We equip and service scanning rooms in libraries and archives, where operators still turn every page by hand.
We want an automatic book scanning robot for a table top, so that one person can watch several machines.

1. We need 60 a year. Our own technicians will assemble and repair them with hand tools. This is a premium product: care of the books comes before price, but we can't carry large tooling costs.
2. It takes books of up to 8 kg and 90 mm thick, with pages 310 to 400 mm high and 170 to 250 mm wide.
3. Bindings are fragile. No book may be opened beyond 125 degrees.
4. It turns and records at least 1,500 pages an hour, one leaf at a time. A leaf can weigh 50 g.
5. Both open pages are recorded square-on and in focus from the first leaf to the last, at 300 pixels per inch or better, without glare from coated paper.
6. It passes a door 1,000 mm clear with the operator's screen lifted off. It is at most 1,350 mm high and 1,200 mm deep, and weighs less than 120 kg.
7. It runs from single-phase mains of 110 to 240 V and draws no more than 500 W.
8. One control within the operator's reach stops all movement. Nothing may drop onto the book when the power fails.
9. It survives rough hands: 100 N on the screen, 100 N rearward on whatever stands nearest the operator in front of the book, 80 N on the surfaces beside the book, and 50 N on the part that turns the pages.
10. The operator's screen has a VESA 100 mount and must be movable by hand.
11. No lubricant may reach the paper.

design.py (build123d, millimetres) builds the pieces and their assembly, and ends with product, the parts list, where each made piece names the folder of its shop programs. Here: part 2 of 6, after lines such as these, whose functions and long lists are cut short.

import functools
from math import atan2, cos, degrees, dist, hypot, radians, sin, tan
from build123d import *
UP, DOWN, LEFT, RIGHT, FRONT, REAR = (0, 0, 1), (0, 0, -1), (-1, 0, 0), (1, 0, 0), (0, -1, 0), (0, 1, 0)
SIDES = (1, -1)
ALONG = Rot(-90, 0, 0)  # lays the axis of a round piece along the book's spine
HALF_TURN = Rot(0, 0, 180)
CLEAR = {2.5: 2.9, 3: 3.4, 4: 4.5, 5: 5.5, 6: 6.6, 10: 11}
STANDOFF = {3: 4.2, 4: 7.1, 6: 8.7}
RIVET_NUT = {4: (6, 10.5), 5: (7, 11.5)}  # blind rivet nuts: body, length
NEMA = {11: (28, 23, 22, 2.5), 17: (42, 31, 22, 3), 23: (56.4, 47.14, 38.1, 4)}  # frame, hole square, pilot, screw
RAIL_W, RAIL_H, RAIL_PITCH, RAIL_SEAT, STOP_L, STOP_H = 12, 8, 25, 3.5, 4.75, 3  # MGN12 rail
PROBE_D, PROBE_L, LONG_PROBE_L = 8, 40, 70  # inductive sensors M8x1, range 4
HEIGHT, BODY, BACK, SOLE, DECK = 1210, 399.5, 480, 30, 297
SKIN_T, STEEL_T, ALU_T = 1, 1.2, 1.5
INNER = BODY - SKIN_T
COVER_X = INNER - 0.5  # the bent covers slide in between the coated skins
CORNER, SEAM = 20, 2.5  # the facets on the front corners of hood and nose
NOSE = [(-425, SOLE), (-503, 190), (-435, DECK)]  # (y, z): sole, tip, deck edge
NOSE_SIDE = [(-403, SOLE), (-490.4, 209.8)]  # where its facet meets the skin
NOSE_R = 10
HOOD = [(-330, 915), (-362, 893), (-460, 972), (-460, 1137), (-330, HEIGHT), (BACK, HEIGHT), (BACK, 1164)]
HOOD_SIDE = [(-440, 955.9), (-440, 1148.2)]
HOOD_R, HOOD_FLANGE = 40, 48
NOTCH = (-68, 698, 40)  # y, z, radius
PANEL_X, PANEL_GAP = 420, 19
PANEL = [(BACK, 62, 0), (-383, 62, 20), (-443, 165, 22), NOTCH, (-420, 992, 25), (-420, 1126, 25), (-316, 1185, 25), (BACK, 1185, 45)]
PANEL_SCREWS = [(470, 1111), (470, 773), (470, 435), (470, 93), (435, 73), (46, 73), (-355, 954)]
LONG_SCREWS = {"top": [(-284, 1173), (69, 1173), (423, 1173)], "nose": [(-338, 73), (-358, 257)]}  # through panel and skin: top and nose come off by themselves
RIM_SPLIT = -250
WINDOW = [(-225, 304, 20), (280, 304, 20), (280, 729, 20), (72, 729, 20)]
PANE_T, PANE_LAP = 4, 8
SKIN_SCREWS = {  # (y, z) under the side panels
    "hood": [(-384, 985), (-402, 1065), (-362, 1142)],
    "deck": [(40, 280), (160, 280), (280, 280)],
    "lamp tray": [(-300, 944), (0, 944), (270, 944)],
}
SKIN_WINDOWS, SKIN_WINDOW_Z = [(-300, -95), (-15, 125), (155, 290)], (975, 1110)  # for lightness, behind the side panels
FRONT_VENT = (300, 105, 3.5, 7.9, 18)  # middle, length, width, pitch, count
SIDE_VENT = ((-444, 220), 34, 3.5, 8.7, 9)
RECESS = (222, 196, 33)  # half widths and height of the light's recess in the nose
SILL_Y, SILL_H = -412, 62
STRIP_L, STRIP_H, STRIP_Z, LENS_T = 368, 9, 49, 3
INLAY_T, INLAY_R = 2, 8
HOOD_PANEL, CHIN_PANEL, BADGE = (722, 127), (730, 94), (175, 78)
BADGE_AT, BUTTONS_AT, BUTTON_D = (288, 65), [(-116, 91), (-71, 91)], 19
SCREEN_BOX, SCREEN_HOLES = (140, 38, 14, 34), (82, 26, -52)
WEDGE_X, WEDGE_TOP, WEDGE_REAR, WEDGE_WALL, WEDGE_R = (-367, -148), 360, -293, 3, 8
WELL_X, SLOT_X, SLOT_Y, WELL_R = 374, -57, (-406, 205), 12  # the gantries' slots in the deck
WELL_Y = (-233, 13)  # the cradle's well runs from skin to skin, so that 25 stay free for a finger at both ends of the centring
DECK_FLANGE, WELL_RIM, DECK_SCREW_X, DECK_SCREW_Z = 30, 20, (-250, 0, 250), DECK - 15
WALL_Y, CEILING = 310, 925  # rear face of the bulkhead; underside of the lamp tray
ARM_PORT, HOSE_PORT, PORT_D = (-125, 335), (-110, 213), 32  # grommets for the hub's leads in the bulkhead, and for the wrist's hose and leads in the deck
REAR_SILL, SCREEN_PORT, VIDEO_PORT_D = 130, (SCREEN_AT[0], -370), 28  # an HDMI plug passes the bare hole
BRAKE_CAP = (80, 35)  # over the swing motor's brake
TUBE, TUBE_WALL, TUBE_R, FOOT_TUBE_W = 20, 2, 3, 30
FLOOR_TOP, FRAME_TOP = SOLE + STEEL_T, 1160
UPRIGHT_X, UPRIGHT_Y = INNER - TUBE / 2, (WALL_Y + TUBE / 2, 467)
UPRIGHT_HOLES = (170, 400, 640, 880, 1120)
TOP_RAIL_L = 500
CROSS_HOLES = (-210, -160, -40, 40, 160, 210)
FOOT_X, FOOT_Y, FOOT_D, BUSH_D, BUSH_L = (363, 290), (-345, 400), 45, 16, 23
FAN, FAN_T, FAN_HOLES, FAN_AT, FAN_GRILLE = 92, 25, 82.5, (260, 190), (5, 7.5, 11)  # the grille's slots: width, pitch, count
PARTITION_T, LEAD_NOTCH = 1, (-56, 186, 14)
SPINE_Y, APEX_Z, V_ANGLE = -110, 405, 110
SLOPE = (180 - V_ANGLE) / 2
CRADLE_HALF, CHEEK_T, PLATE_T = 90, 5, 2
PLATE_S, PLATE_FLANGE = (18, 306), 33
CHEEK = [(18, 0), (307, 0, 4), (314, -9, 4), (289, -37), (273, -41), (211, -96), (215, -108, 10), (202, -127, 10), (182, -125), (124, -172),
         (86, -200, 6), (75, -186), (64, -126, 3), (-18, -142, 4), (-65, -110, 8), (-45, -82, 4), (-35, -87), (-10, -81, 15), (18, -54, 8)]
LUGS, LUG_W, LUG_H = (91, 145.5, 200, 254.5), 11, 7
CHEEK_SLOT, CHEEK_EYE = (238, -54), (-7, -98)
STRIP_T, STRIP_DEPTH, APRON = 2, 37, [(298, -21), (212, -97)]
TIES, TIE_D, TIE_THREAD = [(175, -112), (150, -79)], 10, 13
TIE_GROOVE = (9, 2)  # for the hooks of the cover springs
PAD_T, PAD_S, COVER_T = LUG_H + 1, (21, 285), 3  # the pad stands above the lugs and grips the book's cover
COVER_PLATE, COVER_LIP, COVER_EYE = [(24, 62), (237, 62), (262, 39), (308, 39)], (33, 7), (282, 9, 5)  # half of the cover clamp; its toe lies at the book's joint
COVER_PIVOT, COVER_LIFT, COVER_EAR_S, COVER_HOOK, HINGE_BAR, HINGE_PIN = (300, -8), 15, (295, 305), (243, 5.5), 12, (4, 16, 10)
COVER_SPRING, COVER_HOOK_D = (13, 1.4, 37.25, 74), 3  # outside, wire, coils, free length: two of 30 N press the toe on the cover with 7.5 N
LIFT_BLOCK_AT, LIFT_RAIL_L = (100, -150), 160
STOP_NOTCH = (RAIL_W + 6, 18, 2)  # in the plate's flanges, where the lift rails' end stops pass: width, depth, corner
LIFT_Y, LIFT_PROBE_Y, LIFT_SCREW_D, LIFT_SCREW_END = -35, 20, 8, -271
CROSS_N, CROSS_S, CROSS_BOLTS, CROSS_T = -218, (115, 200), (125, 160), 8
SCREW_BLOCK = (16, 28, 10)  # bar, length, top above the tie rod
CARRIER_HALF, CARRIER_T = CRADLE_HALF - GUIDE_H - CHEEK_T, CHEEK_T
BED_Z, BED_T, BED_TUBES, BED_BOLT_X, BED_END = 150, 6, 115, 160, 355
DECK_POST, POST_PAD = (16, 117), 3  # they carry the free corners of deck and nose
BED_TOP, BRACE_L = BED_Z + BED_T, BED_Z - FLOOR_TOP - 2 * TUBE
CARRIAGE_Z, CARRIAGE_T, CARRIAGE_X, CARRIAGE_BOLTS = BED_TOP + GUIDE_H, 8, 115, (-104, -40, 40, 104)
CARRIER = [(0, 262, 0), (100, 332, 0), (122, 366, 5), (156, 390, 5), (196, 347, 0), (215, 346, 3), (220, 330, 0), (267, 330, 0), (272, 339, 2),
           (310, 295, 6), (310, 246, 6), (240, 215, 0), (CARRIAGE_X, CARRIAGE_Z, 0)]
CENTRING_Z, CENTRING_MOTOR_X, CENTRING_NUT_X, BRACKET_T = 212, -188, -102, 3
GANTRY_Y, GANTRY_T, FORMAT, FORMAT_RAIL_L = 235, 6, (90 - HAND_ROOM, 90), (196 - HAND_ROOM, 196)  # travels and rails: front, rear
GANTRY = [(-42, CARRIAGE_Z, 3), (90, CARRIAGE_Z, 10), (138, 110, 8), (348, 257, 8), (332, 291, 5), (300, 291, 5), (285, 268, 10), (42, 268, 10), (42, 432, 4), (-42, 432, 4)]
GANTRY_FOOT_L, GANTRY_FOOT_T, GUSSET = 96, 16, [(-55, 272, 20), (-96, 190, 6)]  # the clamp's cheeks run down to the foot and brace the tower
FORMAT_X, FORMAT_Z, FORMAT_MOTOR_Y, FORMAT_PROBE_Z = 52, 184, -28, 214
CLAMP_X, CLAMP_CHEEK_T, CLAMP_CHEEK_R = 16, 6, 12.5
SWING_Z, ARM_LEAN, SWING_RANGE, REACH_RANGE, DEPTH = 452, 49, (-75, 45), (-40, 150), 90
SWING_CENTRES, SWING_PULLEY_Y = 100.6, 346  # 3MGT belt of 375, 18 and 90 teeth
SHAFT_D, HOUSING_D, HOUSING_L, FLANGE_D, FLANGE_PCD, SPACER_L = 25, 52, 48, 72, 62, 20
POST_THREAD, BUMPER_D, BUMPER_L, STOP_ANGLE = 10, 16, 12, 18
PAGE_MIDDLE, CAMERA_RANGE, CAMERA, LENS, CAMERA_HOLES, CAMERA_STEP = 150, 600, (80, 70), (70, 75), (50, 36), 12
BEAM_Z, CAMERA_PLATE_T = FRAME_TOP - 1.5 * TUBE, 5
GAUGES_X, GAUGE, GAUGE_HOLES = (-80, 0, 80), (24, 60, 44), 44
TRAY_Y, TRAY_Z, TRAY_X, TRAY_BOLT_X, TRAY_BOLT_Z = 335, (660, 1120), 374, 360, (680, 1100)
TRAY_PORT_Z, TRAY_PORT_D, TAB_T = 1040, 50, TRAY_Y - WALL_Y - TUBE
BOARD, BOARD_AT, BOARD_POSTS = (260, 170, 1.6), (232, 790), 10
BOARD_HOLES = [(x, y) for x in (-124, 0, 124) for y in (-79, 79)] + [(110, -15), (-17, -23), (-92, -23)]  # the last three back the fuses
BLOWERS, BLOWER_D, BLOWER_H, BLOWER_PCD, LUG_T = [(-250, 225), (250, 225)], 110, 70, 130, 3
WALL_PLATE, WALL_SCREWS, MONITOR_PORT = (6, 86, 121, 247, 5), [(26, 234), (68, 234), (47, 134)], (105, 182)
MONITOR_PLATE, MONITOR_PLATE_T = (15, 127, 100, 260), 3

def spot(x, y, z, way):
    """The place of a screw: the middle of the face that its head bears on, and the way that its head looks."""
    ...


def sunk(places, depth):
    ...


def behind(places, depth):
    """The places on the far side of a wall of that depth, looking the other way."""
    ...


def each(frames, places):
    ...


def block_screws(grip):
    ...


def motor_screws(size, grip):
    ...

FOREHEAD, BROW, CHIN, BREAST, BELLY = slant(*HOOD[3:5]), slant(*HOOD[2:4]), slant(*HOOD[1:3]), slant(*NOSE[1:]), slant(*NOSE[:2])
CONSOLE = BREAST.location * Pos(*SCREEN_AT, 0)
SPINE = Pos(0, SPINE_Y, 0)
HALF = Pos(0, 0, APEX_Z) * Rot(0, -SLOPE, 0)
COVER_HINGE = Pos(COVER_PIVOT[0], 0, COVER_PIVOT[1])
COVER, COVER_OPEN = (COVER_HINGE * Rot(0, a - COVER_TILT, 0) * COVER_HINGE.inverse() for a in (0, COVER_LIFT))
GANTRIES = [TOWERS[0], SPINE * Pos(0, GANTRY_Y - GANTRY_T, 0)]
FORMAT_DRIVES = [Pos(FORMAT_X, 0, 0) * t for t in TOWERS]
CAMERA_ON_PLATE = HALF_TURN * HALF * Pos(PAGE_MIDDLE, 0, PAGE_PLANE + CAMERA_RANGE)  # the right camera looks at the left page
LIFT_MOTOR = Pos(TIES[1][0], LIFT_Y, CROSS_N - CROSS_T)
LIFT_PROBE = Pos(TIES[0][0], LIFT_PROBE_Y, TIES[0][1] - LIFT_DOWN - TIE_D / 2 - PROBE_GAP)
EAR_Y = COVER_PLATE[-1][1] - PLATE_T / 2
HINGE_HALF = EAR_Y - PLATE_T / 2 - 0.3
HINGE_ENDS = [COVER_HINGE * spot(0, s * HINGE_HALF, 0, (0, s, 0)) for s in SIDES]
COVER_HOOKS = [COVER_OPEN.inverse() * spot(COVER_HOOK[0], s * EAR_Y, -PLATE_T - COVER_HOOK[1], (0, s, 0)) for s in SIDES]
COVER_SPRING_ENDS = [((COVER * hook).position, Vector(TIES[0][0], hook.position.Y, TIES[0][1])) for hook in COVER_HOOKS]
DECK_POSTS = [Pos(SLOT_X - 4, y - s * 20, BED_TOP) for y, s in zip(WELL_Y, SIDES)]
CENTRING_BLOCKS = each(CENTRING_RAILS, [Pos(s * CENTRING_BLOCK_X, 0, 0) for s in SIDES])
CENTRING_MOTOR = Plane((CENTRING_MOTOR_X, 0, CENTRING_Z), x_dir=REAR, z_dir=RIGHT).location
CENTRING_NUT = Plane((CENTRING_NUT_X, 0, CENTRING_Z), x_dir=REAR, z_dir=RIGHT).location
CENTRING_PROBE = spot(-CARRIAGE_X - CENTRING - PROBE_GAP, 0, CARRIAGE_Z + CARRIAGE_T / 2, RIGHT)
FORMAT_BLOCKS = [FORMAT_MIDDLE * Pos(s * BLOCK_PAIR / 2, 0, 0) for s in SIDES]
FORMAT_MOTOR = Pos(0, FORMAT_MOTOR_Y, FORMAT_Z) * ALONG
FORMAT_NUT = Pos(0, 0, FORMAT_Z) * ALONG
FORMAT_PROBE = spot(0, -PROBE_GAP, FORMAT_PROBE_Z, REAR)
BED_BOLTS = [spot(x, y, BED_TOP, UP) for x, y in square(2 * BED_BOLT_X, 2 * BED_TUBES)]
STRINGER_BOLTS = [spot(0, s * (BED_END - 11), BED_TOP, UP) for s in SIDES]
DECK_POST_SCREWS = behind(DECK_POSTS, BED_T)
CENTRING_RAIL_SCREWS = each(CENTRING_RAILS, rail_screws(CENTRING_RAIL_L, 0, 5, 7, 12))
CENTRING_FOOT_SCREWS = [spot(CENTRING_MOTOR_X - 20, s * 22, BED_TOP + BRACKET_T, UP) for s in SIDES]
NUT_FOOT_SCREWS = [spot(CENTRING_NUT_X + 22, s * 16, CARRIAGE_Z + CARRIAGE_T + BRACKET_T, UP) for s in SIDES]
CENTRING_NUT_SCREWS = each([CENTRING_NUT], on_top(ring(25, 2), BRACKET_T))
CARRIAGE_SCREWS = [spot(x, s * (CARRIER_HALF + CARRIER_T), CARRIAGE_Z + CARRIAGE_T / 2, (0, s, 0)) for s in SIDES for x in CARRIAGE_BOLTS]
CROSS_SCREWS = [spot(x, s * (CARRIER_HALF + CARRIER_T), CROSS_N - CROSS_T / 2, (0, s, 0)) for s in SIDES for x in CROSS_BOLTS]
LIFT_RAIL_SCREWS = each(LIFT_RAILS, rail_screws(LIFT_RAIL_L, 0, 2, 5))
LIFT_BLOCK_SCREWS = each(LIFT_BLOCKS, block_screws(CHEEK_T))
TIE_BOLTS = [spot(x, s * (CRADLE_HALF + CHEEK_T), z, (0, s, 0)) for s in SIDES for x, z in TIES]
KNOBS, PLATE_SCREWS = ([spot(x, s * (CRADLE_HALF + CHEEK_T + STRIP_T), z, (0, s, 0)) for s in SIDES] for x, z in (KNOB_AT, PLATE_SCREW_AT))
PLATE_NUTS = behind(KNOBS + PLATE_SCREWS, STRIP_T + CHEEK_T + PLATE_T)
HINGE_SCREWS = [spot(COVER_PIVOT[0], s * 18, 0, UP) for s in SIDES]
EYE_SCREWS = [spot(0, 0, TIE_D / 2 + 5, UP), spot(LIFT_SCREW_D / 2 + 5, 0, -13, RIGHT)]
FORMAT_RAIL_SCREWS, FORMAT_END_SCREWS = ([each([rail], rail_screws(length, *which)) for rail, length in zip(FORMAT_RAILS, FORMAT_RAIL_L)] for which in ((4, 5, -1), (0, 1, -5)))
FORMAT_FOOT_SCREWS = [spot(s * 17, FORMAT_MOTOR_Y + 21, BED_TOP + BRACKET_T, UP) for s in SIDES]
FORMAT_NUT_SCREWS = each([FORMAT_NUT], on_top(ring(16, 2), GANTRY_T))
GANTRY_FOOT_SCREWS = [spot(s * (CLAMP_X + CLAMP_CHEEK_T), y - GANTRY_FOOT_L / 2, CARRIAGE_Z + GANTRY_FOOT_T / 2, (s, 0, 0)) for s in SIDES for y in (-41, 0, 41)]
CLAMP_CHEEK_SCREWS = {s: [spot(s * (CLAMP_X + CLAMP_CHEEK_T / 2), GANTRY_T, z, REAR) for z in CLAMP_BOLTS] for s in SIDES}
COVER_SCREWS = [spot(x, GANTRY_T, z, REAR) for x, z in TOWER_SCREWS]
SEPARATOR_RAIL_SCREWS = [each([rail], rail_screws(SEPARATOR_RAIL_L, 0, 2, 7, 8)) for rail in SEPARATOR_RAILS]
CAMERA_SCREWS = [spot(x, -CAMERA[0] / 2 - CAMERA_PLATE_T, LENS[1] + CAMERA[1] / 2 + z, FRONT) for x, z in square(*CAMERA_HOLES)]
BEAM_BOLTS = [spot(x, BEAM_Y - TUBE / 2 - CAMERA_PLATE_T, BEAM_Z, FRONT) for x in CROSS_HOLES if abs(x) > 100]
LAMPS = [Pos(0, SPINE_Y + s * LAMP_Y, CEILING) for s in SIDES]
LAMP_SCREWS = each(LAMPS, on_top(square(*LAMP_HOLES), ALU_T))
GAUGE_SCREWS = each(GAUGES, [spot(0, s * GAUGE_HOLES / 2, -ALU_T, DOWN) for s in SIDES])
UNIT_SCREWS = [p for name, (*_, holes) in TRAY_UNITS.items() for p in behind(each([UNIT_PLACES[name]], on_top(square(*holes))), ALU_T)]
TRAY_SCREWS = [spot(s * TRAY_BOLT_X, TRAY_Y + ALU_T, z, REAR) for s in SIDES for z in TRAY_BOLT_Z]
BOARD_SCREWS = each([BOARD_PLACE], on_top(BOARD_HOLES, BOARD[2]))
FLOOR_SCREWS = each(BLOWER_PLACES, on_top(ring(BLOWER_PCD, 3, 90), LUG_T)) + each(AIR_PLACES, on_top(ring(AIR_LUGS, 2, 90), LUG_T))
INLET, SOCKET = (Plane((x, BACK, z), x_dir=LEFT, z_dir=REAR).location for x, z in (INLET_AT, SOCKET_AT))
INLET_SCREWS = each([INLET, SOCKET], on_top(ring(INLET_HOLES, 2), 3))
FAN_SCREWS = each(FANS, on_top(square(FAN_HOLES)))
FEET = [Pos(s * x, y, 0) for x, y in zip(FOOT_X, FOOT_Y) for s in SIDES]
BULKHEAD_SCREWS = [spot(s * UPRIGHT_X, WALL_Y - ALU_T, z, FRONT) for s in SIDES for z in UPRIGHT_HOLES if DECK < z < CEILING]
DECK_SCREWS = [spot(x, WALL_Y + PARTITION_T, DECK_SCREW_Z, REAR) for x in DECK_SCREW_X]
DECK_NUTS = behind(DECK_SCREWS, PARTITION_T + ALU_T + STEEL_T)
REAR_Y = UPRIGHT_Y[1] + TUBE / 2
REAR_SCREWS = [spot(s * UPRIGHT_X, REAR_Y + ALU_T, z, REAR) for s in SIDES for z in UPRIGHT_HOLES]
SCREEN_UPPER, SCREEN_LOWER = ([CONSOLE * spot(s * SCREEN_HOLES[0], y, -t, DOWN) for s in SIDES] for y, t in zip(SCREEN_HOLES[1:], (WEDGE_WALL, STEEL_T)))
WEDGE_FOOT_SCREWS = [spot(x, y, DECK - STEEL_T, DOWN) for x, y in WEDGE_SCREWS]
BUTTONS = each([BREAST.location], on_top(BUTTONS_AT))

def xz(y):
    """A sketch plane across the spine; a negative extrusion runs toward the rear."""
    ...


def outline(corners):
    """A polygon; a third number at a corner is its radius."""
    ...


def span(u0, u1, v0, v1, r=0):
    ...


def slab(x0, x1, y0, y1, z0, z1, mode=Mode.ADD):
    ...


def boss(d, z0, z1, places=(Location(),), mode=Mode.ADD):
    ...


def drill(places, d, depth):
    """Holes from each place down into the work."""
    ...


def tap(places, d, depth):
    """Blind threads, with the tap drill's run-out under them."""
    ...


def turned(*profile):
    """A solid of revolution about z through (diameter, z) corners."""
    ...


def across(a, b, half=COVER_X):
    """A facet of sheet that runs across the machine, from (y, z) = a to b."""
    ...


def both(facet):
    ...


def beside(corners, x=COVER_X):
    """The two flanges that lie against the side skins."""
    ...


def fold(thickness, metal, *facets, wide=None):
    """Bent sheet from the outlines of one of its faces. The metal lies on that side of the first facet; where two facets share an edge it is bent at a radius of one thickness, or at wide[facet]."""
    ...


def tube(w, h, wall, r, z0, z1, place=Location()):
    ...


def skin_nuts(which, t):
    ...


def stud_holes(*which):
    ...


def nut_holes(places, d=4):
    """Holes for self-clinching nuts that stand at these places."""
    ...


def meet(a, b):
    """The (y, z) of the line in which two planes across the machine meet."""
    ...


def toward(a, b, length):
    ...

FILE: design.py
# Welded frame

def make_floor():
    with BuildPart() as floor:
        fold(STEEL_T, UP, across((SILL_Y, SOLE), (BACK, SOLE), INNER), across((BACK, SOLE), (BACK, REAR_SILL), INNER), across((SILL_Y, SOLE), (SILL_Y, SILL_H), BODY - 2 * CORNER))
        chamfer(floor.edges().filter_by(Axis.Z).filter_by(lambda e: abs(e.center().X) > INNER - 1).group_by(Axis.Y)[0], CORNER / 2)  # under the nose's facets
        drill([f * Pos(0, 0, FLOOR_TOP) for f in FEET], CLEAR[10], STEEL_T)
        nut_holes(behind(FLOOR_SCREWS, LUG_T + STEEL_T))
        nut_holes(behind(INLET_SCREWS, 3 + STEEL_T), 3)
        stud_holes(0, 1)
        drill([SOCKET], 24, STEEL_T)
        with BuildSketch(Plane(INLET)):  # cut-out for the IEC C14 inlet with its fuse and switch
            RectangleRounded(29, 59, 2)
        with BuildSketch(xz(SILL_Y + STEEL_T)):  # the light shines through this slot
            with Locations((0, STRIP_Z)):
                SlotOverall(STRIP_L - 24, 3)
        extrude(amount=STEEL_T, both=True, mode=Mode.SUBTRACT)
    return floor.part


def make_side_skin():
    lean = degrees(atan2(NOSE[2][1] - NOSE[1][1], NOSE[2][0] - NOSE[1][0]))
    waist = toward(PANEL[2][:2], NOTCH[:2], (DECK - PANEL[2][1]) * dist(PANEL[2][:2], NOTCH[:2]) / (NOTCH[1] - PANEL[2][1]))
    with BuildPart() as skin:
        with BuildSketch(Plane.YZ):
            add(outline([(BACK, SOLE), (*HOOD[5], HOOD_R + ALU_T), HOOD[4], *HOOD_SIDE[::-1], HOOD[1], (HOOD[0][0] + 0.5, HOOD[0][1] + 0.5), NOTCH, waist, (*NOSE[2], NOSE_R), *NOSE_SIDE[::-1]]))
            add([outline(WINDOW), *(span(*ends, *SKIN_WINDOW_Z, 15) for ends in SKIN_WINDOWS)], mode=Mode.SUBTRACT)
            (y, z), length, width, pitch, count = SIDE_VENT
            with Locations([(y + k * pitch * cos(radians(lean)), z + k * pitch * sin(radians(lean))) for k in range(count)]):
                SlotOverall(length, width, mode=Mode.SUBTRACT)
            for d, points in ((STANDOFF[4], sum(LONG_SCREWS.values(), PANEL_SCREWS)), (CLEAR[4], sum(SKIN_SCREWS.values(), [])), (STANDOFF[6] + 1.3, WALL_SCREWS), (VIDEO_PORT_D, [MONITOR_PORT])):
                with Locations(points):
                    Circle(d / 2, mode=Mode.SUBTRACT)
        extrude(amount=SKIN_T)
    return skin.part


def make_upright():
    with BuildPart() as upright:
        tube(TUBE, TUBE, TUBE_WALL, TUBE_R, 0, FRAME_TOP - FLOOR_TOP)
        drill([spot(0, -TUBE / 2, z - FLOOR_TOP, FRONT) for z in UPRIGHT_HOLES], RIVET_NUT[4][0], TUBE_WALL)
    return upright.part


def make_top_rail():
    with BuildPart() as rail:
        tube(TUBE, TUBE, TUBE_WALL, TUBE_R, 0, TOP_RAIL_L)
    return rail.part


def make_cross_tube():
    with BuildPart() as cross:
        tube(TUBE, TUBE, TUBE_WALL, TUBE_R, -INNER, INNER, Rot(0, 90, 0))
        drill([Pos(x, 0, TUBE / 2) for x in CROSS_HOLES], RIVET_NUT[5][0], TUBE_WALL)
    return cross.part


def make_foot_tube():
    with BuildPart() as cross:
        tube(TUBE, FOOT_TUBE_W, TUBE_WALL, TUBE_R, -INNER, INNER, Rot(0, 90, 0))
        drill([Pos(s * x, 0, TUBE / 2) for s in SIDES for x in FOOT_X], BUSH_D, TUBE)
    return cross.part


def make_foot_bush():
    with BuildPart() as bush:
        turned((10, 0), (BUSH_D - 1.2, 0), (BUSH_D - 0.2, 0.5), (BUSH_D - 0.2, BUSH_L - 0.5), (BUSH_D - 1.2, BUSH_L), (10, BUSH_L))
    return bush.part


def make_partition():
    """Shuts the mains compartment off from the base, and carries the fans that blow into it."""
    x, (left, right, high), (width, pitch, count) = UPRIGHT_X - TUBE / 2, LEAD_NOTCH, FAN_GRILLE
    with BuildPart() as wall:
        fold(PARTITION_T, REAR, across((WALL_Y, FLOOR_TOP), (WALL_Y, DECK), x), *beside([(WALL_Y, FLOOR_TOP), (WALL_Y, DECK), (WALL_Y + TUBE - 2, DECK), (WALL_Y + TUBE - 2, FLOOR_TOP)], x))
        with BuildSketch(xz(WALL_Y)):
            add(outline([(left, FLOOR_TOP), (right, FLOOR_TOP), (right, FLOOR_TOP + high, 5), (left, FLOOR_TOP + high, 5)]))
            for z in (pitch * (k - (count - 1) / 2) for k in range(count)):
                with Locations([(s * FAN_AT[0], FAN_AT[1] + z) for s in SIDES]):
                    SlotOverall(round(2 * ((FAN / 2 - 3) ** 2 - z ** 2) ** 0.5), width)
        extrude(amount=-PARTITION_T, mode=Mode.SUBTRACT)
        drill(FAN_SCREWS, CLEAR[5], PARTITION_T)
        drill(DECK_SCREWS, CLEAR[5], PARTITION_T)
    return wall.part


def make_bed_stringer():
    """Runs out under a gantry's rail."""
    with BuildPart() as stringer:
        tube(TUBE, TUBE, TUBE_WALL, TUBE_R, BED_TUBES + TUBE / 2, BED_END, ALONG)
        drill([Pos(0, STRINGER_BOLTS[0].position.Y, TUBE / 2)], RIVET_NUT[5][0], TUBE_WALL)
    return stringer.part


def make_bed_brace():
    """Props the front stringer on the foot tube."""
    with BuildPart() as brace:
        tube(TUBE, TUBE, TUBE_WALL, TUBE_R, 0, BRACE_L)
    return brace.part


def make_monitor_plate():
    with BuildPart() as plate:
        with BuildSketch(Plane.YZ):
            add(span(*MONITOR_PLATE, 3))
            with Locations(WALL_SCREWS):
                Circle(STANDOFF[6] / 2, mode=Mode.SUBTRACT)
            with Locations(MONITOR_PORT):
                Circle(VIDEO_PORT_D / 2, mode=Mode.SUBTRACT)
        extrude(amount=-MONITOR_PLATE_T)
    return plate.part


def make_monitor_post():
    """Takes the monitor arm's moment to the floor and to a cross tube."""
    with BuildPart() as post:
        tube(TUBE, TUBE, TUBE_WALL, TUBE_R, 0, MONITOR_PLATE[3] - FLOOR_TOP)
    return post.part


def make_tray_tab():
    with BuildPart() as tab:
        with BuildSketch():
            add(span(-10, INNER - TRAY_BOLT_X - 2, -12, 12, 3))
            Circle(2, mode=Mode.SUBTRACT)
        extrude(amount=TAB_T / 2, both=True)
    return tab.part


# Covers

def make_hood():
    lip, chin, low, high, crown = HOOD[:5]
    edge, ridge = COVER_X - CORNER, toward(crown, high, 1.2)

    def mitred(start, end):
        right = [(edge, *start), (edge, *toward(start, end, 2 * ALU_T)), (COVER_X, *toward(start, end, CORNER * dist(start, end) / (end[0] - start[0]))), (COVER_X, *end)]
        return right + both(right)[1][::-1]

    with BuildPart() as hood:
        fold(ALU_T, REAR, across(high, low, edge), mitred(high, ridge), mitred(low, chin), across(chin, toward(chin, lip, 34)))
    return hood.part


def hood_cheek(side):
    """Closes one end of the hood, with the facet of its corner."""
    (y, side_low), (_, side_high), low, high = *HOOD_SIDE, *HOOD[2:4]
    under = lambda facet, y: meet(facet.offset(-ALU_T), xz(y))
    start = CORNER - 0.55 * ALU_T
    with BuildPart() as cheek:
        fold(ALU_T, (-side, 0, 0), [(side * COVER_X, *c) for c in (under(CHIN, y), under(FOREHEAD, y), under(FOREHEAD, -334), (-334, 1125), (-368, 1090), under(CHIN, -368))],
             [(side * (COVER_X - start), y - start, z) for z in (low[1] + SEAM - 0.5, high[1] - SEAM + 0.5)] + [(side * COVER_X, y, z) for z in (side_high - SEAM, side_low + SEAM)])
        nut_holes(skin_nuts("hood", ALU_T))
    return cheek.part


def make_right_hood_cheek():
    return hood_cheek(1)


def make_left_hood_cheek():
    return hood_cheek(-1)


def make_top():
    crown, top, tail = HOOD[4:]
    front, rear, low = crown[0] + 25, BACK - HOOD_R - 4, HEIGHT - HOOD_FLANGE
    with BuildPart() as cover:
        fold(ALU_T, DOWN, across(crown, top), across(top, tail), across(crown, (crown[0], HEIGHT - 15)), *beside([(front, HEIGHT), (rear, HEIGHT), (rear, low), (front, low)]), wide={1: HOOD_R})
        nut_holes(skin_nuts("top", ALU_T))
        stud_holes(5)
    return cover.part


def well_edge(end, reach):
    """The corners of the deck's edge at the front (0) or the rear (1) of the well, from x = -reach round the gantry's slot."""
    return [(-reach, WELL_Y[end]), (SLOT_X, WELL_Y[end], WELL_R), (SLOT_X, SLOT_Y[end], WELL_R), (WELL_X, SLOT_Y[end], WELL_R), (WELL_X, WELL_Y[end])]


def gantry_slot(end):
    with BuildSketch(Plane.XY.offset(DECK)) as slot:
        add(outline(well_edge(end, WELL_X) + [(WELL_X, SPINE_Y), (-WELL_X, SPINE_Y)]))
    extrude(slot.sketch, STEEL_T, dir=DOWN, mode=Mode.SUBTRACT)


def well_rim(end):
    """Welded under the edge and ground flush: it stiffens the deck, and leaves no sharp edge."""
    corners, top = [c[:2] for c in well_edge(end, COVER_X - STEEL_T - 2)], DECK - STEEL_T
    with BuildPart() as strip:
        fold(STEEL_T, (FRONT, REAR)[end], *([(*a, top), (*b, top), (*b, top - WELL_RIM), (*a, top - WELL_RIM)] for a, b in zip(corners, corners[1:])), wide={1: WELL_R - STEEL_T, 2: WELL_R, 3: WELL_R})
    return strip.part


def make_nose_rim():
    return well_rim(0)


def make_deck_rim():
    return well_rim(1)


def make_deck_post():
    d, length = DECK_POST
    with BuildPart() as post:
        boss(d, 0, length)
        tap([spot(0, 0, 0, DOWN)], 5, POST_THREAD + 2)
    return post.part


def make_nose():
    sole, tip, lip = NOSE
    edge, length = COVER_X - CORNER, dist(sole, tip)
    shoulder = toward(tip, lip, CORNER / abs(BREAST.y_dir.dot(BELLY.z_dir)))
    with BuildPart() as nose:
        fold(STEEL_T, REAR, across(sole, tip, edge),
             [(-edge, *tip), (edge, *tip), (COVER_X, *shoulder), (COVER_X, *lip), (-COVER_X, *lip), (-COVER_X, *shoulder)],
             across(lip, (WELL_Y[0], DECK)), wide={1: NOSE_R, 2: NOSE_R})
        gantry_slot(0)
        with BuildSketch(BELLY):
            middle, slot, width, pitch, count = FRONT_VENT
            with Locations([(s * middle, length / 2 + 1) for s in SIDES]):
                with GridLocations(0, pitch, 1, count):
                    SlotOverall(slot, width)
            add(outline([(-RECESS[0] - 1, -1), (RECESS[0] + 1, -1), (RECESS[1], RECESS[2], 3), (-RECESS[1], RECESS[2], 3)]))
        extrude(amount=-STEEL_T, mode=Mode.SUBTRACT)
        drill(BUTTONS, BUTTON_D + 0.2, STEEL_T)
        drill(SCREEN_LOWER, CLEAR[3], STEEL_T)
        drill(WEDGE_FOOT_SCREWS, 3.9, STEEL_T)
        drill([Pos(*SCREEN_PORT, DECK)], VIDEO_PORT_D, STEEL_T)  # for the screen's lead
    return nose.part


def nose_cheek(side):
    """Closes one end of the nose, with the facet of its corner."""
    length, start, top, low, rear = dist(*NOSE[:2]), 0.55 * STEEL_T, DECK - STEEL_T, DECK - DECK_FLANGE, WELL_Y[0] - 4
    on_belly = lambda x, y, z: tuple((BELLY.location * Pos(side * x, y, z)).position)
    foot, inside = on_belly(COVER_X, -7, -CORNER), BREAST.offset(-STEEL_T)
    corners = [foot[1:], meet(BELLY.offset(-CORNER), inside), meet(inside, Plane.XY.offset(top - 4.5)), (NOSE[2][0] + 6.5, top), (rear, top), (rear, low), (-326, 225), (-326, 56), (-385, 56), (-385, foot[2])]
    (y, z), slot, _, pitch, count = SIDE_VENT
    with BuildPart() as cheek:
        fold(STEEL_T, (-side, 0, 0), [(side * COVER_X, *c) for c in corners],
             [on_belly(COVER_X - CORNER + start, y, -start) for y in (1, length - SEAM - 0.5)] + [on_belly(COVER_X, length + 9, -CORNER), foot])
        with BuildSketch(Plane.YZ):  # leaves the side vents open
            far = Vector(0, y, z) + BREAST.y_dir * pitch * count
            add(outline([(y - slot / 2 - 5, z - 4, 2), (y + slot / 2 + 1, z - 4, 2), (far.Y + slot / 2 + 1, far.Z - 3, 2), (far.Y - slot / 2 - 5, far.Z - 3, 2)]))
        extrude(amount=BODY, both=True, mode=Mode.SUBTRACT)
        nut_holes(skin_nuts("nose", STEEL_T))
    return cheek.part


def make_right_nose_cheek():
    return nose_cheek(1)


def make_left_nose_cheek():
    return nose_cheek(-1)


def make_deck():
    front, rear = WELL_Y[1], WALL_Y - ALU_T
    with BuildPart() as deck:
        fold(STEEL_T, DOWN, across((front, DECK), (rear, DECK)), *beside([(front, DECK), (rear - 4, DECK), (rear - 4, DECK - DECK_FLANGE), (front, DECK - DECK_FLANGE)]),
             across((rear, DECK), (rear, DECK_SCREW_Z - 10), COVER_X - 6))
        gantry_slot(1)
        nut_holes(skin_nuts("deck", STEEL_T) + DECK_NUTS)
        drill([Pos(*HOSE_PORT, DECK)], PORT_D, STEEL_T)
    return deck.part


def make_bulkhead():
    with BuildPart() as wall:
        with BuildSketch(xz(WALL_Y)):
            add(span(-COVER_X, COVER_X, DECK_SCREW_Z - 12, CEILING - 0.5, 3))
            with Locations((0, SWING_Z)):
                Circle(SHAFT_D / 2 + 3, mode=Mode.SUBTRACT)
            with Locations(ARM_PORT):
                Circle(PORT_D / 2, mode=Mode.SUBTRACT)
        extrude(amount=ALU_T)
        drill(BULKHEAD_SCREWS + sunk(DECK_SCREWS, PARTITION_T), CLEAR[5], ALU_T)
        stud_holes(4)
    return wall.part


def make_rear_cover():
    with BuildPart() as cover:
        with BuildSketch(xz(REAR_Y)):
            add(span(-COVER_X, COVER_X, REAR_SILL + 1, HOOD[-1][1] - 1, 3))
            with Locations([(s * 200, 1040) for s in SIDES]):  # the cooling air leaves here
                with GridLocations(0, 12, 1, 12):
                    SlotOverall(160, 5, mode=Mode.SUBTRACT)
            with Locations((SWING_CENTRES, SWING_Z)):
                RectangleRounded(BRAKE_CAP[0] - 10, BRAKE_CAP[0] - 10, 8, mode=Mode.SUBTRACT)
        extrude(amount=-ALU_T)
        drill(REAR_SCREWS, CLEAR[5], ALU_T)
        stud_holes(2)
    return cover.part


def make_brake_cap():
    half, depth = BRAKE_CAP[0] / 2, BRAKE_CAP[1]
    side = half - 2.5 * ALU_T
    with BuildPart() as cap:
        fold(ALU_T, FRONT, across((depth, -half), (depth, half), half), *beside([(depth, -side), (depth, side), (0, side), (0, -side)], half), *(across((depth, s * half), (0, s * half), side) for s in SIDES))
    return cap.part


def side_panel(holes=(), ports=()):
    with BuildPart() as panel:
        with BuildSketch(Plane.YZ):
            add(outline(PANEL))
            add(outline(WINDOW), mode=Mode.SUBTRACT)
            for d, points in ((CLEAR[4], sum(LONG_SCREWS.values(), PANEL_SCREWS)), (CLEAR[6], holes), (VIDEO_PORT_D, ports)):
                if points:
                    with Locations(*points):
                        Circle(d / 2, mode=Mode.SUBTRACT)
        extrude(amount=ALU_T)
    return panel.part


def make_left_panel():
    return side_panel()


def make_right_panel():
    return side_panel(WALL_SCREWS, [MONITOR_PORT])


def rim(keep):
    with BuildPart() as strip:
        with BuildSketch(Plane.YZ):
            add(outline(PANEL))
            add(offset(outline(PANEL), -ALU_T, mode=Mode.PRIVATE), mode=Mode.SUBTRACT)
            add(keep, mode=Mode.INTERSECT)
        extrude(amount=(PANEL_GAP - 0.5) / 2, both=True)
    return strip.part


def make_front_rim():
    return rim(outline([(-500, 0), (BACK - ALU_T - 0.3, 0), (BACK - ALU_T - 0.3, 900), (RIM_SPLIT, 1100), (RIM_SPLIT, HEIGHT), (-500, HEIGHT)]))


def make_rear_rim():
    return rim(outline([(BACK - ALU_T, 0), (500, 0), (500, HEIGHT), (RIM_SPLIT + 0.3, HEIGHT), (RIM_SPLIT + 0.3, 1100), (BACK - ALU_T, 1100)]))


def make_window_rim():
    with BuildPart() as strip:
        with BuildSketch(Plane.YZ):
            add(offset(outline(WINDOW), ALU_T, mode=Mode.PRIVATE))
            add(outline(WINDOW), mode=Mode.SUBTRACT)
            add(span(200, 200.5, 290, 320), mode=Mode.SUBTRACT)  # its welded seam
        extrude(amount=(PANEL_GAP - PANE_T - 1) / 2, both=True)
    return strip.part


def make_window_pane():
    with BuildPart() as pane:
        with BuildSketch(Plane.YZ):
            add(outline(WINDOW))
            offset(amount=PANE_LAP)
        extrude(amount=PANE_T)
    return pane.part


def inlay(size):
    with BuildPart() as plate:
        with BuildSketch():
            RectangleRounded(*size, INLAY_R)
        extrude(amount=INLAY_T)
    return plate.part


def make_hood_panel():
    return inlay(HOOD_PANEL)


def make_chin_panel():
    return inlay(CHIN_PANEL)


def make_badge():
    return inlay(BADGE)


def make_light_lens():
    with BuildPart() as lens:
        with BuildSketch():
            Trapezoid(STRIP_L, STRIP_H, 55)
        extrude(amount=LENS_T)
    return lens.part


def make_console_wedge():
    lip = NOSE[2]
    crest = toward(lip, NOSE[1], -(WEDGE_TOP - DECK) / BREAST.y_dir.Z)
    section = [lip, (WEDGE_REAR, DECK), (crest[0] + 9, WEDGE_TOP, 5), (*crest, 3)]
    with BuildPart() as wedge:
        with BuildSketch(Plane.YZ.offset(WEDGE_X[0])):
            add(outline(section))
        extrude(amount=WEDGE_X[1] - WEDGE_X[0])
        with BuildSketch(xz(WEDGE_REAR)):
            add(outline([(WEDGE_X[0], DECK), (WEDGE_X[1], DECK), (WEDGE_X[1], WEDGE_TOP, WEDGE_R), (WEDGE_X[0], WEDGE_TOP, WEDGE_R)]))
        extrude(amount=WEDGE_REAR - lip[0], mode=Mode.INTERSECT)
        with BuildSketch(Plane.YZ.offset(WEDGE_X[0] + 2 * 7)):  # hollow between its two ends
            add(outline([c[:2] for c in section]))
            offset(amount=-WEDGE_WALL)
            add(span(lip[0] + 6, WEDGE_REAR - 14, DECK, DECK + WEDGE_WALL))
        extrude(amount=WEDGE_X[1] - WEDGE_X[0] - 4 * 7, mode=Mode.SUBTRACT)
        with BuildSketch(Plane(CONSOLE)):
            with Locations((0, SCREEN_BOX[3])):
                Rectangle(SCREEN_BOX[0] + 1, SCREEN_BOX[1] + 1)
        extrude(amount=-WEDGE_WALL - 1, mode=Mode.SUBTRACT)
        drill(SCREEN_UPPER, CLEAR[3], WEDGE_WALL)
        drill(WEDGE_FOOT_SCREWS, 2.8, 12)
    return wedge.part


def make_lamp_tray():
    front, rear, top = HOOD[0][0] + 4, WALL_Y - ALU_T, CEILING + 32
    with BuildPart() as tray:
        fold(ALU_T, UP, across((front, CEILING), (rear, CEILING)), *beside([(front + 4, CEILING), (rear - 4, CEILING), (rear - 4, top), (front + 4, top)]),
             across((front, CEILING), (front, CEILING + 15), COVER_X - 6), across((rear, CEILING), (rear, CEILING + 15), COVER_X - 6))
        with BuildSketch(Plane.XY.offset(CEILING)):
            with Locations([(s * 190, SPINE_Y) for s in SIDES]):  # the cameras look through these
                RectangleRounded(130, 130, 15)
            with Locations([(x, SPINE_Y) for x in GAUGES_X]):
                SlotOverall(30, 12, rotation=90)
            with Locations([(0, p.position.Y) for p in LAMPS]):
                Circle(8)
        extrude(amount=ALU_T, mode=Mode.SUBTRACT)
        drill(LAMP_SCREWS + GAUGE_SCREWS, CLEAR[4], ALU_T)
        nut_holes(skin_nuts("lamp tray", ALU_T))
    return tray.part


def make_electronics_tray():
    """It draws out to the rear, between the uprights, with all that stands on it."""
    low, high = TRAY_Z
    with BuildPart() as tray:
        fold(ALU_T, REAR, across((TRAY_Y, low), (TRAY_Y, high), TRAY_X), *beside([(TRAY_Y, low + 4), (TRAY_Y, high - 4), (TRAY_Y + 20, high - 4), (TRAY_Y + 20, low + 4)], TRAY_X),
             *(across((TRAY_Y, z), (TRAY_Y + 15, z), TRAY_X - 6) for z in TRAY_Z))
        drill(UNIT_SCREWS + TRAY_SCREWS, CLEAR[4], ALU_T)
        drill(sunk(BOARD_SCREWS, BOARD[2]), STANDOFF[3], BOARD_POSTS)
        drill([spot(0, TRAY_Y, TRAY_PORT_Z, FRONT)], TRAY_PORT_D, ALU_T)  # leads to the hood
        stud_holes(3)
    return tray.part


def make_camera_plate():
    seat = CAMERA_ON_PLATE * Pos(0, -CAMERA[0] / 2, LENS[1] + CAMERA[1] / 2)
    corner = lambda x, z: ((seat * Pos(x, 0, z)).position.X, (seat * Pos(x, 0, z)).position.Z, 6)
    with BuildPart() as plate:
        with BuildSketch(xz(CAMERA[0] / 2)):
            add(outline([(148, BEAM_Z - 14, 6), corner(36, -64), corner(-36, -64), corner(-36, 42), corner(36, 42), (148, BEAM_Z + 14, 6)]))
        extrude(amount=-CAMERA_PLATE_T)
        for step in range(-3, 1):  # four heights
            drill([CAMERA_ON_PLATE * Pos(0, 0, step * CAMERA_STEP) * p for p in CAMERA_SCREWS], CLEAR[4], CAMERA_PLATE_T)
        drill([SPINE.inverse() * p for p in BEAM_BOLTS if p.position.X > 0], CLEAR[5], CAMERA_PLATE_T)
    return plate.part


def make_motion_board():
    with BuildPart() as board:
        with BuildSketch():
            RectangleRounded(*BOARD[:2], 3)
            with Locations(BOARD_HOLES):
                Circle(1.6, mode=Mode.SUBTRACT)
        extrude(amount=BOARD[2])
    return board.part


# Cradle

def make_bed():
    wing, ear, seat, tongue = BED_TUBES + 10, DECK_POSTS[1].position - SPINE.position, GANTRY_Y - FORMAT_MOTOR_Y + 7, 14
    half = [(-222, 45, 8), (-185, 45, 8), (-185, wing, 8), (ear.X - 12, wing, 8), (ear.X - 12, ear.Y + 12, 8), (-tongue, ear.Y + 12, 12), (-tongue, BED_END, 6), (tongue, BED_END, 6),
            (tongue, seat, 8), (82, seat, 8), (82, wing, 12), (185, wing, 8)]
    with BuildPart() as bed:
        with BuildSketch(Plane.XY.offset(BED_Z)):
            add(outline(half + [(x, -y, r) for x, y, r in half[::-1]]))
            RectangleRounded(310, 70, 15, mode=Mode.SUBTRACT)
            with Locations([(x, s * 92) for x in (-85, 110) for s in SIDES]):
                RectangleRounded(70, 30, 12, mode=Mode.SUBTRACT)
        extrude(amount=BED_T)
        drill(BED_BOLTS + STRINGER_BOLTS, CLEAR[6], BED_T)  # wide, to set the cradle's spine to the arm
        drill(each([SPINE.inverse()], DECK_POST_SCREWS), CLEAR[5], BED_T)
        drill(sunk(CENTRING_RAIL_SCREWS + [SPINE.inverse() * p for p in sum(FORMAT_RAIL_SCREWS + FORMAT_END_SCREWS, [])], RAIL_SEAT), 3, BED_T)
        drill(sunk(CENTRING_FOOT_SCREWS + [SPINE.inverse() * p for p in each(FORMAT_DRIVES, FORMAT_FOOT_SCREWS)], BRACKET_T), 4, BED_T)
    return bed.part


def angle_bracket(place, half, height, foot):
    """An upright on the place's x-z plane, with its metal toward +y and a foot of that length along y."""
    point = lambda x, y, z: tuple((place * Pos(x, y, z)).position)
    heel = 0 if foot > 0 else BRACKET_T
    inward = (place * Pos(0, foot, 0)).position - place.position
    fold(BRACKET_T, inward, [point(-half, heel, 0), point(half, heel, 0), point(half, heel, height - 5), point(half - 5, heel, height), point(5 - half, heel, height), point(-half, heel, height - 5)],
         [point(-half, heel, 0), point(half, heel, 0), point(half, foot, 0), point(-half, foot, 0)])


def make_centring_bracket():
    with BuildPart() as bracket:
        angle_bracket(Pos(CENTRING_MOTOR_X, 0, BED_TOP) * Rot(0, 0, -90), 32, 89, -30)
        drill([CENTRING_MOTOR * Pos(0, 0, BRACKET_T)], NEMA[23][2] + 0.4, BRACKET_T)
        nut_holes(each([CENTRING_MOTOR], motor_screws(23, BRACKET_T)))
        drill([CENTRING_PROBE], PROBE_D, PROBE_L)
        drill(CENTRING_FOOT_SCREWS, CLEAR[4], BRACKET_T)
    return bracket.part


def make_nut_bracket():
    with BuildPart() as bracket:
        angle_bracket(Pos(CENTRING_NUT_X, 0, CARRIAGE_Z + CARRIAGE_T) * Rot(0, 0, -90), 24, 52, 32)
        drill([CENTRING_NUT * Pos(0, 0, BRACKET_T)], 13.5, BRACKET_T)
        drill(CENTRING_NUT_SCREWS + NUT_FOOT_SCREWS, CLEAR[4], BRACKET_T)
    return bracket.part


def make_carriage_plate():
    with BuildPart() as plate:
        with BuildSketch(Plane.XY.offset(CARRIAGE_Z)):
            RectangleRounded(2 * CARRIAGE_X, 2 * CARRIER_HALF, 2)
            with Locations((12, 0)):
                RectangleRounded(150, 68, 15, mode=Mode.SUBTRACT)
        extrude(amount=CARRIAGE_T)
        drill(each(CENTRING_BLOCKS, block_screws(CARRIAGE_T)), CLEAR[3], CARRIAGE_T)
        drill(sunk(NUT_FOOT_SCREWS, BRACKET_T), 4, CARRIAGE_T)
        tap(sunk(CARRIAGE_SCREWS, CARRIER_T), 4, 9)
    return plate.part


def make_carrier():
    with BuildPart() as carrier:
        with BuildSketch(xz(CARRIER_HALF)):
            add(outline(CARRIER + [(-x, z, r) for x, z, r in CARRIER[:0:-1]]))
            for s in SIDES:  # windows for lightness and for the leads
                add(outline([(s * 25, 198, 8), (s * 120, 198, 8), (s * 190, 232, 10), (s * 128, 318, 10), (s * 25, 250, 8)]), mode=Mode.SUBTRACT)
        extrude(amount=-CARRIER_T)
        mine = lambda places: [p for p in places if p.position.Y > 0]
        drill(mine(CARRIAGE_SCREWS + each([HALF, HALF_TURN * HALF], CROSS_SCREWS)), CLEAR[4], CARRIER_T)
        drill(mine(sunk(each([HALF, HALF_TURN * HALF], LIFT_RAIL_SCREWS), RAIL_SEAT)), 3, CARRIER_T)
    return carrier.part

def make_cross_plate():
    near, far = CROSS_S
    with BuildPart() as plate:
        with BuildSketch(Plane.XY.offset(CROSS_N)):
            add(outline([(near, -CARRIER_HALF, 2), (far - 30, -CARRIER_HALF, 2), (far, -50, 8), (far, 50, 8), (far - 30, CARRIER_HALF, 2), (near, CARRIER_HALF, 2)]))
        extrude(amount=-CROSS_T)
        drill([LIFT_MOTOR * Pos(0, 0, CROSS_T)], NEMA[17][2] + 0.4, CROSS_T)
        drill(each([LIFT_MOTOR], motor_screws(17, CROSS_T)), CLEAR[3], CROSS_T)
        drill([LIFT_PROBE], PROBE_D, PROBE_L)
        tap(sunk(CROSS_SCREWS, CARRIER_T), 4, 9)
    return plate.part


def make_cradle_cheek():
    with BuildPart() as cheek:
        with BuildSketch(xz(CRADLE_HALF)):
            add(outline(CHEEK))
            for s in LUGS:
                add(outline([(s - LUG_W / 2, 0), (s + LUG_W / 2, 0), (s + LUG_W / 2, LUG_H, 2), (s - LUG_W / 2, LUG_H, 2)]))
            with Locations(CHEEK_SLOT):
                RectangleRounded(12, 30, 2, rotation=-SLOPE, mode=Mode.SUBTRACT)
            with Locations(CHEEK_EYE):
                RectangleRounded(11, 11, 2, mode=Mode.SUBTRACT)
        extrude(amount=-CHEEK_T)
        for d, places in ((6, TIE_BOLTS), (4, sunk(KNOBS + PLATE_SCREWS, STRIP_T)), (3, LIFT_BLOCK_SCREWS)):
            drill([p for p in places if p.position.Y > 0], CLEAR[d], CHEEK_T)
    return cheek.part


def make_side_strip():
    with BuildPart() as strip:
        with BuildSketch(xz(CRADLE_HALF + CHEEK_T)):
            add(outline([*CHEEK[:3], (CHEEK[3][0], -STRIP_DEPTH), (CHEEK[0][0], -STRIP_DEPTH)]))
        extrude(amount=-STRIP_T)
        drill([KNOBS[0], PLATE_SCREWS[0]], CLEAR[4], STRIP_T)
    return strip.part


def make_cradle_plate():
    (near, far), w = PLATE_S, CRADLE_HALF
    flange = [(near + 4, 0), (far - 4, 0), (far - 4, 13 - PLATE_FLANGE), (far - 16, -PLATE_FLANGE), (near + 4, -PLATE_FLANGE)]
    with BuildPart() as plate:
        fold(PLATE_T, DOWN, [(near, -w, 0), (far, -w, 0), (far, w, 0), (near, w, 0)], *([(x, s * w, z) for x, z in flange] for s in SIDES))
        for s in SIDES:  # notches for the ears of the cover plate
            slab(COVER_EAR_S[0] - 2, far, s * EAR_Y - PLATE_T, s * EAR_Y + PLATE_T, -PLATE_T, 0, Mode.SUBTRACT)
        with BuildSketch(Plane.XZ):
            with Locations((LIFT_BLOCK_AT[0], -PLATE_FLANGE)):
                RectangleRounded(STOP_NOTCH[0], 2 * STOP_NOTCH[1], STOP_NOTCH[2])
        extrude(amount=w, both=True, mode=Mode.SUBTRACT)
        nut_holes(PLATE_NUTS)
        drill(HINGE_SCREWS, CLEAR[4], PLATE_T)
    return plate.part


def make_cradle_apron():
    """Closes the outer side of a half, over the springs of the cover plate."""
    half, length = CRADLE_HALF - PLATE_T, dist(*APRON)
    with BuildPart() as apron:
        with BuildSketch():
            add(span(-half, half, -length, 0, 1))
            with Locations([(s * 45, -length / 2) for s in SIDES]):
                SlotOverall(40, 8, rotation=90, mode=Mode.SUBTRACT)
        extrude(amount=-PLATE_T)
    return apron.part


def make_hinge_bar():
    with BuildPart() as bar:
        slab(-HINGE_BAR / 2, HINGE_BAR / 2, -HINGE_HALF, HINGE_HALF, -HINGE_BAR / 2, HINGE_BAR / 2)
        drill(each([COVER_HINGE.inverse()], HINGE_ENDS), HINGE_PIN[0], HINGE_PIN[2] + 1)
        drill(each([COVER_HINGE.inverse()], sunk(HINGE_SCREWS, PLATE_T)), 4, HINGE_BAR)
    return bar.part


def make_cover_pad():
    (near, far), half = PAD_S, [(x, y - 3, 4) for x, y in COVER_PLATE]
    half = [(near, *half[0][1:]), *half[1:3], (far, *half[3][1:])]
    with BuildPart() as pad:
        with BuildSketch():
            add(outline(half + [(x, -y, r) for x, y, r in half[::-1]]))
        extrude(amount=PAD_T)
    return pad.part


def make_cover_plate():
    """The book's cover is laid on the pad under it. Its two ears turn on the hinge bar and run on under the table, where the springs pull them down and the table stops them."""
    (end, neck), (lip, rise), (root, heel), r, z = COVER_PLATE[-1], COVER_LIP, COVER_EAR_S, COVER_HOOK[1], PAD_T + COVER_T + PLATE_T
    opened = lambda s, n: tuple((COVER_OPEN.inverse() * Pos(s, 0, n)).position)[::2]
    ear = [(root, z), (heel, z), opened(heel + 1, -PLATE_T - 2 * r + 2), opened(heel - 2, -PLATE_T - 2 * r - 1), opened(COVER_HOOK[0] - r, -PLATE_T - 2 * r), opened(COVER_HOOK[0] - r, -PLATE_T),
           meet(Plane((0, *opened(root, -PLATE_T)), x_dir=RIGHT, z_dir=(0, sin(radians(-COVER_LIFT)), cos(radians(COVER_LIFT)))), xz(root))]
    with BuildPart() as plate:
        fold(PLATE_T, DOWN, [(x, y, z) for x, y in COVER_PLATE] + [(x, -y, z) for x, y in COVER_PLATE[::-1]], *([(x, s * neck, n) for x, n in ear] for s in SIDES),
             [(end, -lip, z), (end, lip, z), (end + rise, lip, z + rise), (end + rise, -lip, z + rise)])
        fillet(plate.edges().filter_by(Axis.Z).filter_by_position(Axis.X, 0, COVER_PLATE[1][0]), 8)
        fillet(plate.edges().filter_by(Axis.Y).filter_by_position(Axis.Z, -50, -15).filter_by_position(Axis.X, 0, root - 20), r - 0.5)
        with BuildSketch(Plane.XY.offset(z)):
            with Locations((COVER_EYE[0], 0)):
                SlotOverall(*COVER_EYE[1:])
        extrude(amount=-PLATE_T, mode=Mode.SUBTRACT)
        drill(sunk(HINGE_ENDS, HINGE_HALF - neck), HINGE_PIN[0] + 0.1, PLATE_T)
        drill(sunk(COVER_HOOKS, -PLATE_T / 2), COVER_HOOK_D, PLATE_T)
    return plate.part


COVER_SPRING_WAYS = [(b - a).normalized() for a, b in COVER_SPRING_ENDS]
COVER_SPRING_TIP = (COVER_HOOK_D - COVER_SPRING[1]) / 2 - 0.1  # the wire bears on the rim of its hole
COVER_SPRING_L = round(dist(*COVER_SPRING_ENDS[0]) - COVER_SPRING_TIP + (TIE_GROOVE[0] + COVER_SPRING[1]) / 2, 1)
COVER_SPRINGS = [Plane(hook + way * COVER_SPRING_TIP, x_dir=REAR, z_dir=way).location for (hook, _), way in zip(COVER_SPRING_ENDS, COVER_SPRING_WAYS)]


def make_cover_spring():
    d, wire, *_ = COVER_SPRING
    with BuildPart() as spring:
        Cylinder(d / 2, COVER_SPRING_L, align=(Align.CENTER, Align.CENTER, Align.MIN))
        Hole(d / 2 - wire)
        slab(-PLATE_T, PLATE_T, -d, d, 0, d - 2 * wire, Mode.SUBTRACT)
        drill([spot(d / 2, 0, COVER_SPRING_L - (TIE_GROOVE[0] + wire) / 2, RIGHT)], TIE_D + 0.1, d)
    return spring.part


def make_tie_rod():
    d, width = TIE_GROOVE
    half = [(TIE_D, EAR_Y - width / 2), (d, EAR_Y - width / 2), (d, EAR_Y + width / 2), (TIE_D, EAR_Y + width / 2), (TIE_D, CRADLE_HALF - 0.5), (TIE_D - 1, CRADLE_HALF), (0, CRADLE_HALF)]
    with BuildPart() as rod:
        turned(*((x, -z) for x, z in half[::-1]), *half)
        tap([spot(0, 0, s * CRADLE_HALF, (0, 0, s)) for s in SIDES], 6, TIE_THREAD)
    return rod.part


def make_screw_block():
    bar, length, top = SCREW_BLOCK
    with BuildPart() as block:
        slab(-bar / 2, bar / 2, -bar / 2, bar / 2, top - length, top)
        drill([spot(0, bar / 2, 0, REAR)], TIE_D + 0.1, bar)
        drill([spot(0, 0, top - length, DOWN)], LIFT_SCREW_D + 0.1, length - top)  # the lead screw bears on the tie rod
        drill([Pos(0, 0, top)], 4, top)
        drill(EYE_SCREWS[1:], 4, bar / 2 + 1)
    return block.part


# Gantries with clamps and separators

def make_format_bracket():
    with BuildPart() as bracket:
        angle_bracket(Pos(0, FORMAT_MOTOR_Y, BED_TOP), 24, 68, 27)
        drill([FORMAT_MOTOR * Pos(0, 0, BRACKET_T)], NEMA[17][2] + 0.4, BRACKET_T)
        drill(each([FORMAT_MOTOR], motor_screws(17, BRACKET_T)), CLEAR[3], BRACKET_T)
        drill([FORMAT_PROBE], PROBE_D, PROBE_L)
        drill(FORMAT_FOOT_SCREWS, CLEAR[4], BRACKET_T)
    return bracket.part


def make_gantry_plate():
    with BuildPart() as plate:
        with BuildSketch(xz(0)):
            add(outline(GANTRY))
            add(outline([(100, 190, 8), (140, 190, 8), (225, 250, 5), (100, 250, 8)]), mode=Mode.SUBTRACT)
        extrude(amount=-GANTRY_T)
        nut = Pos(FORMAT_X, 0, 0)
        drill([nut * FORMAT_NUT * Pos(0, 0, GANTRY_T)], 9, GANTRY_T)
        drill(each([nut], FORMAT_NUT_SCREWS) + COVER_SCREWS + CLAMP_CHEEK_SCREWS[1] + CLAMP_CHEEK_SCREWS[-1], CLEAR[3], GANTRY_T)
        drill(each([GANTRIES[0].inverse()], sunk(SEPARATOR_RAIL_SCREWS[0], RAIL_SEAT)), 3, GANTRY_T)
    return plate.part


def make_gantry_foot():
    with BuildPart() as foot:
        slab(-CLAMP_X, CLAMP_X, -GANTRY_FOOT_L, 0, CARRIAGE_Z, CARRIAGE_Z + GANTRY_FOOT_T)
        drill(each(FORMAT_BLOCKS, block_screws(GANTRY_FOOT_T)), CLEAR[3], GANTRY_FOOT_T)
        tap(sunk(GANTRY_FOOT_SCREWS, CLAMP_CHEEK_T), 4, 9)
    return foot.part
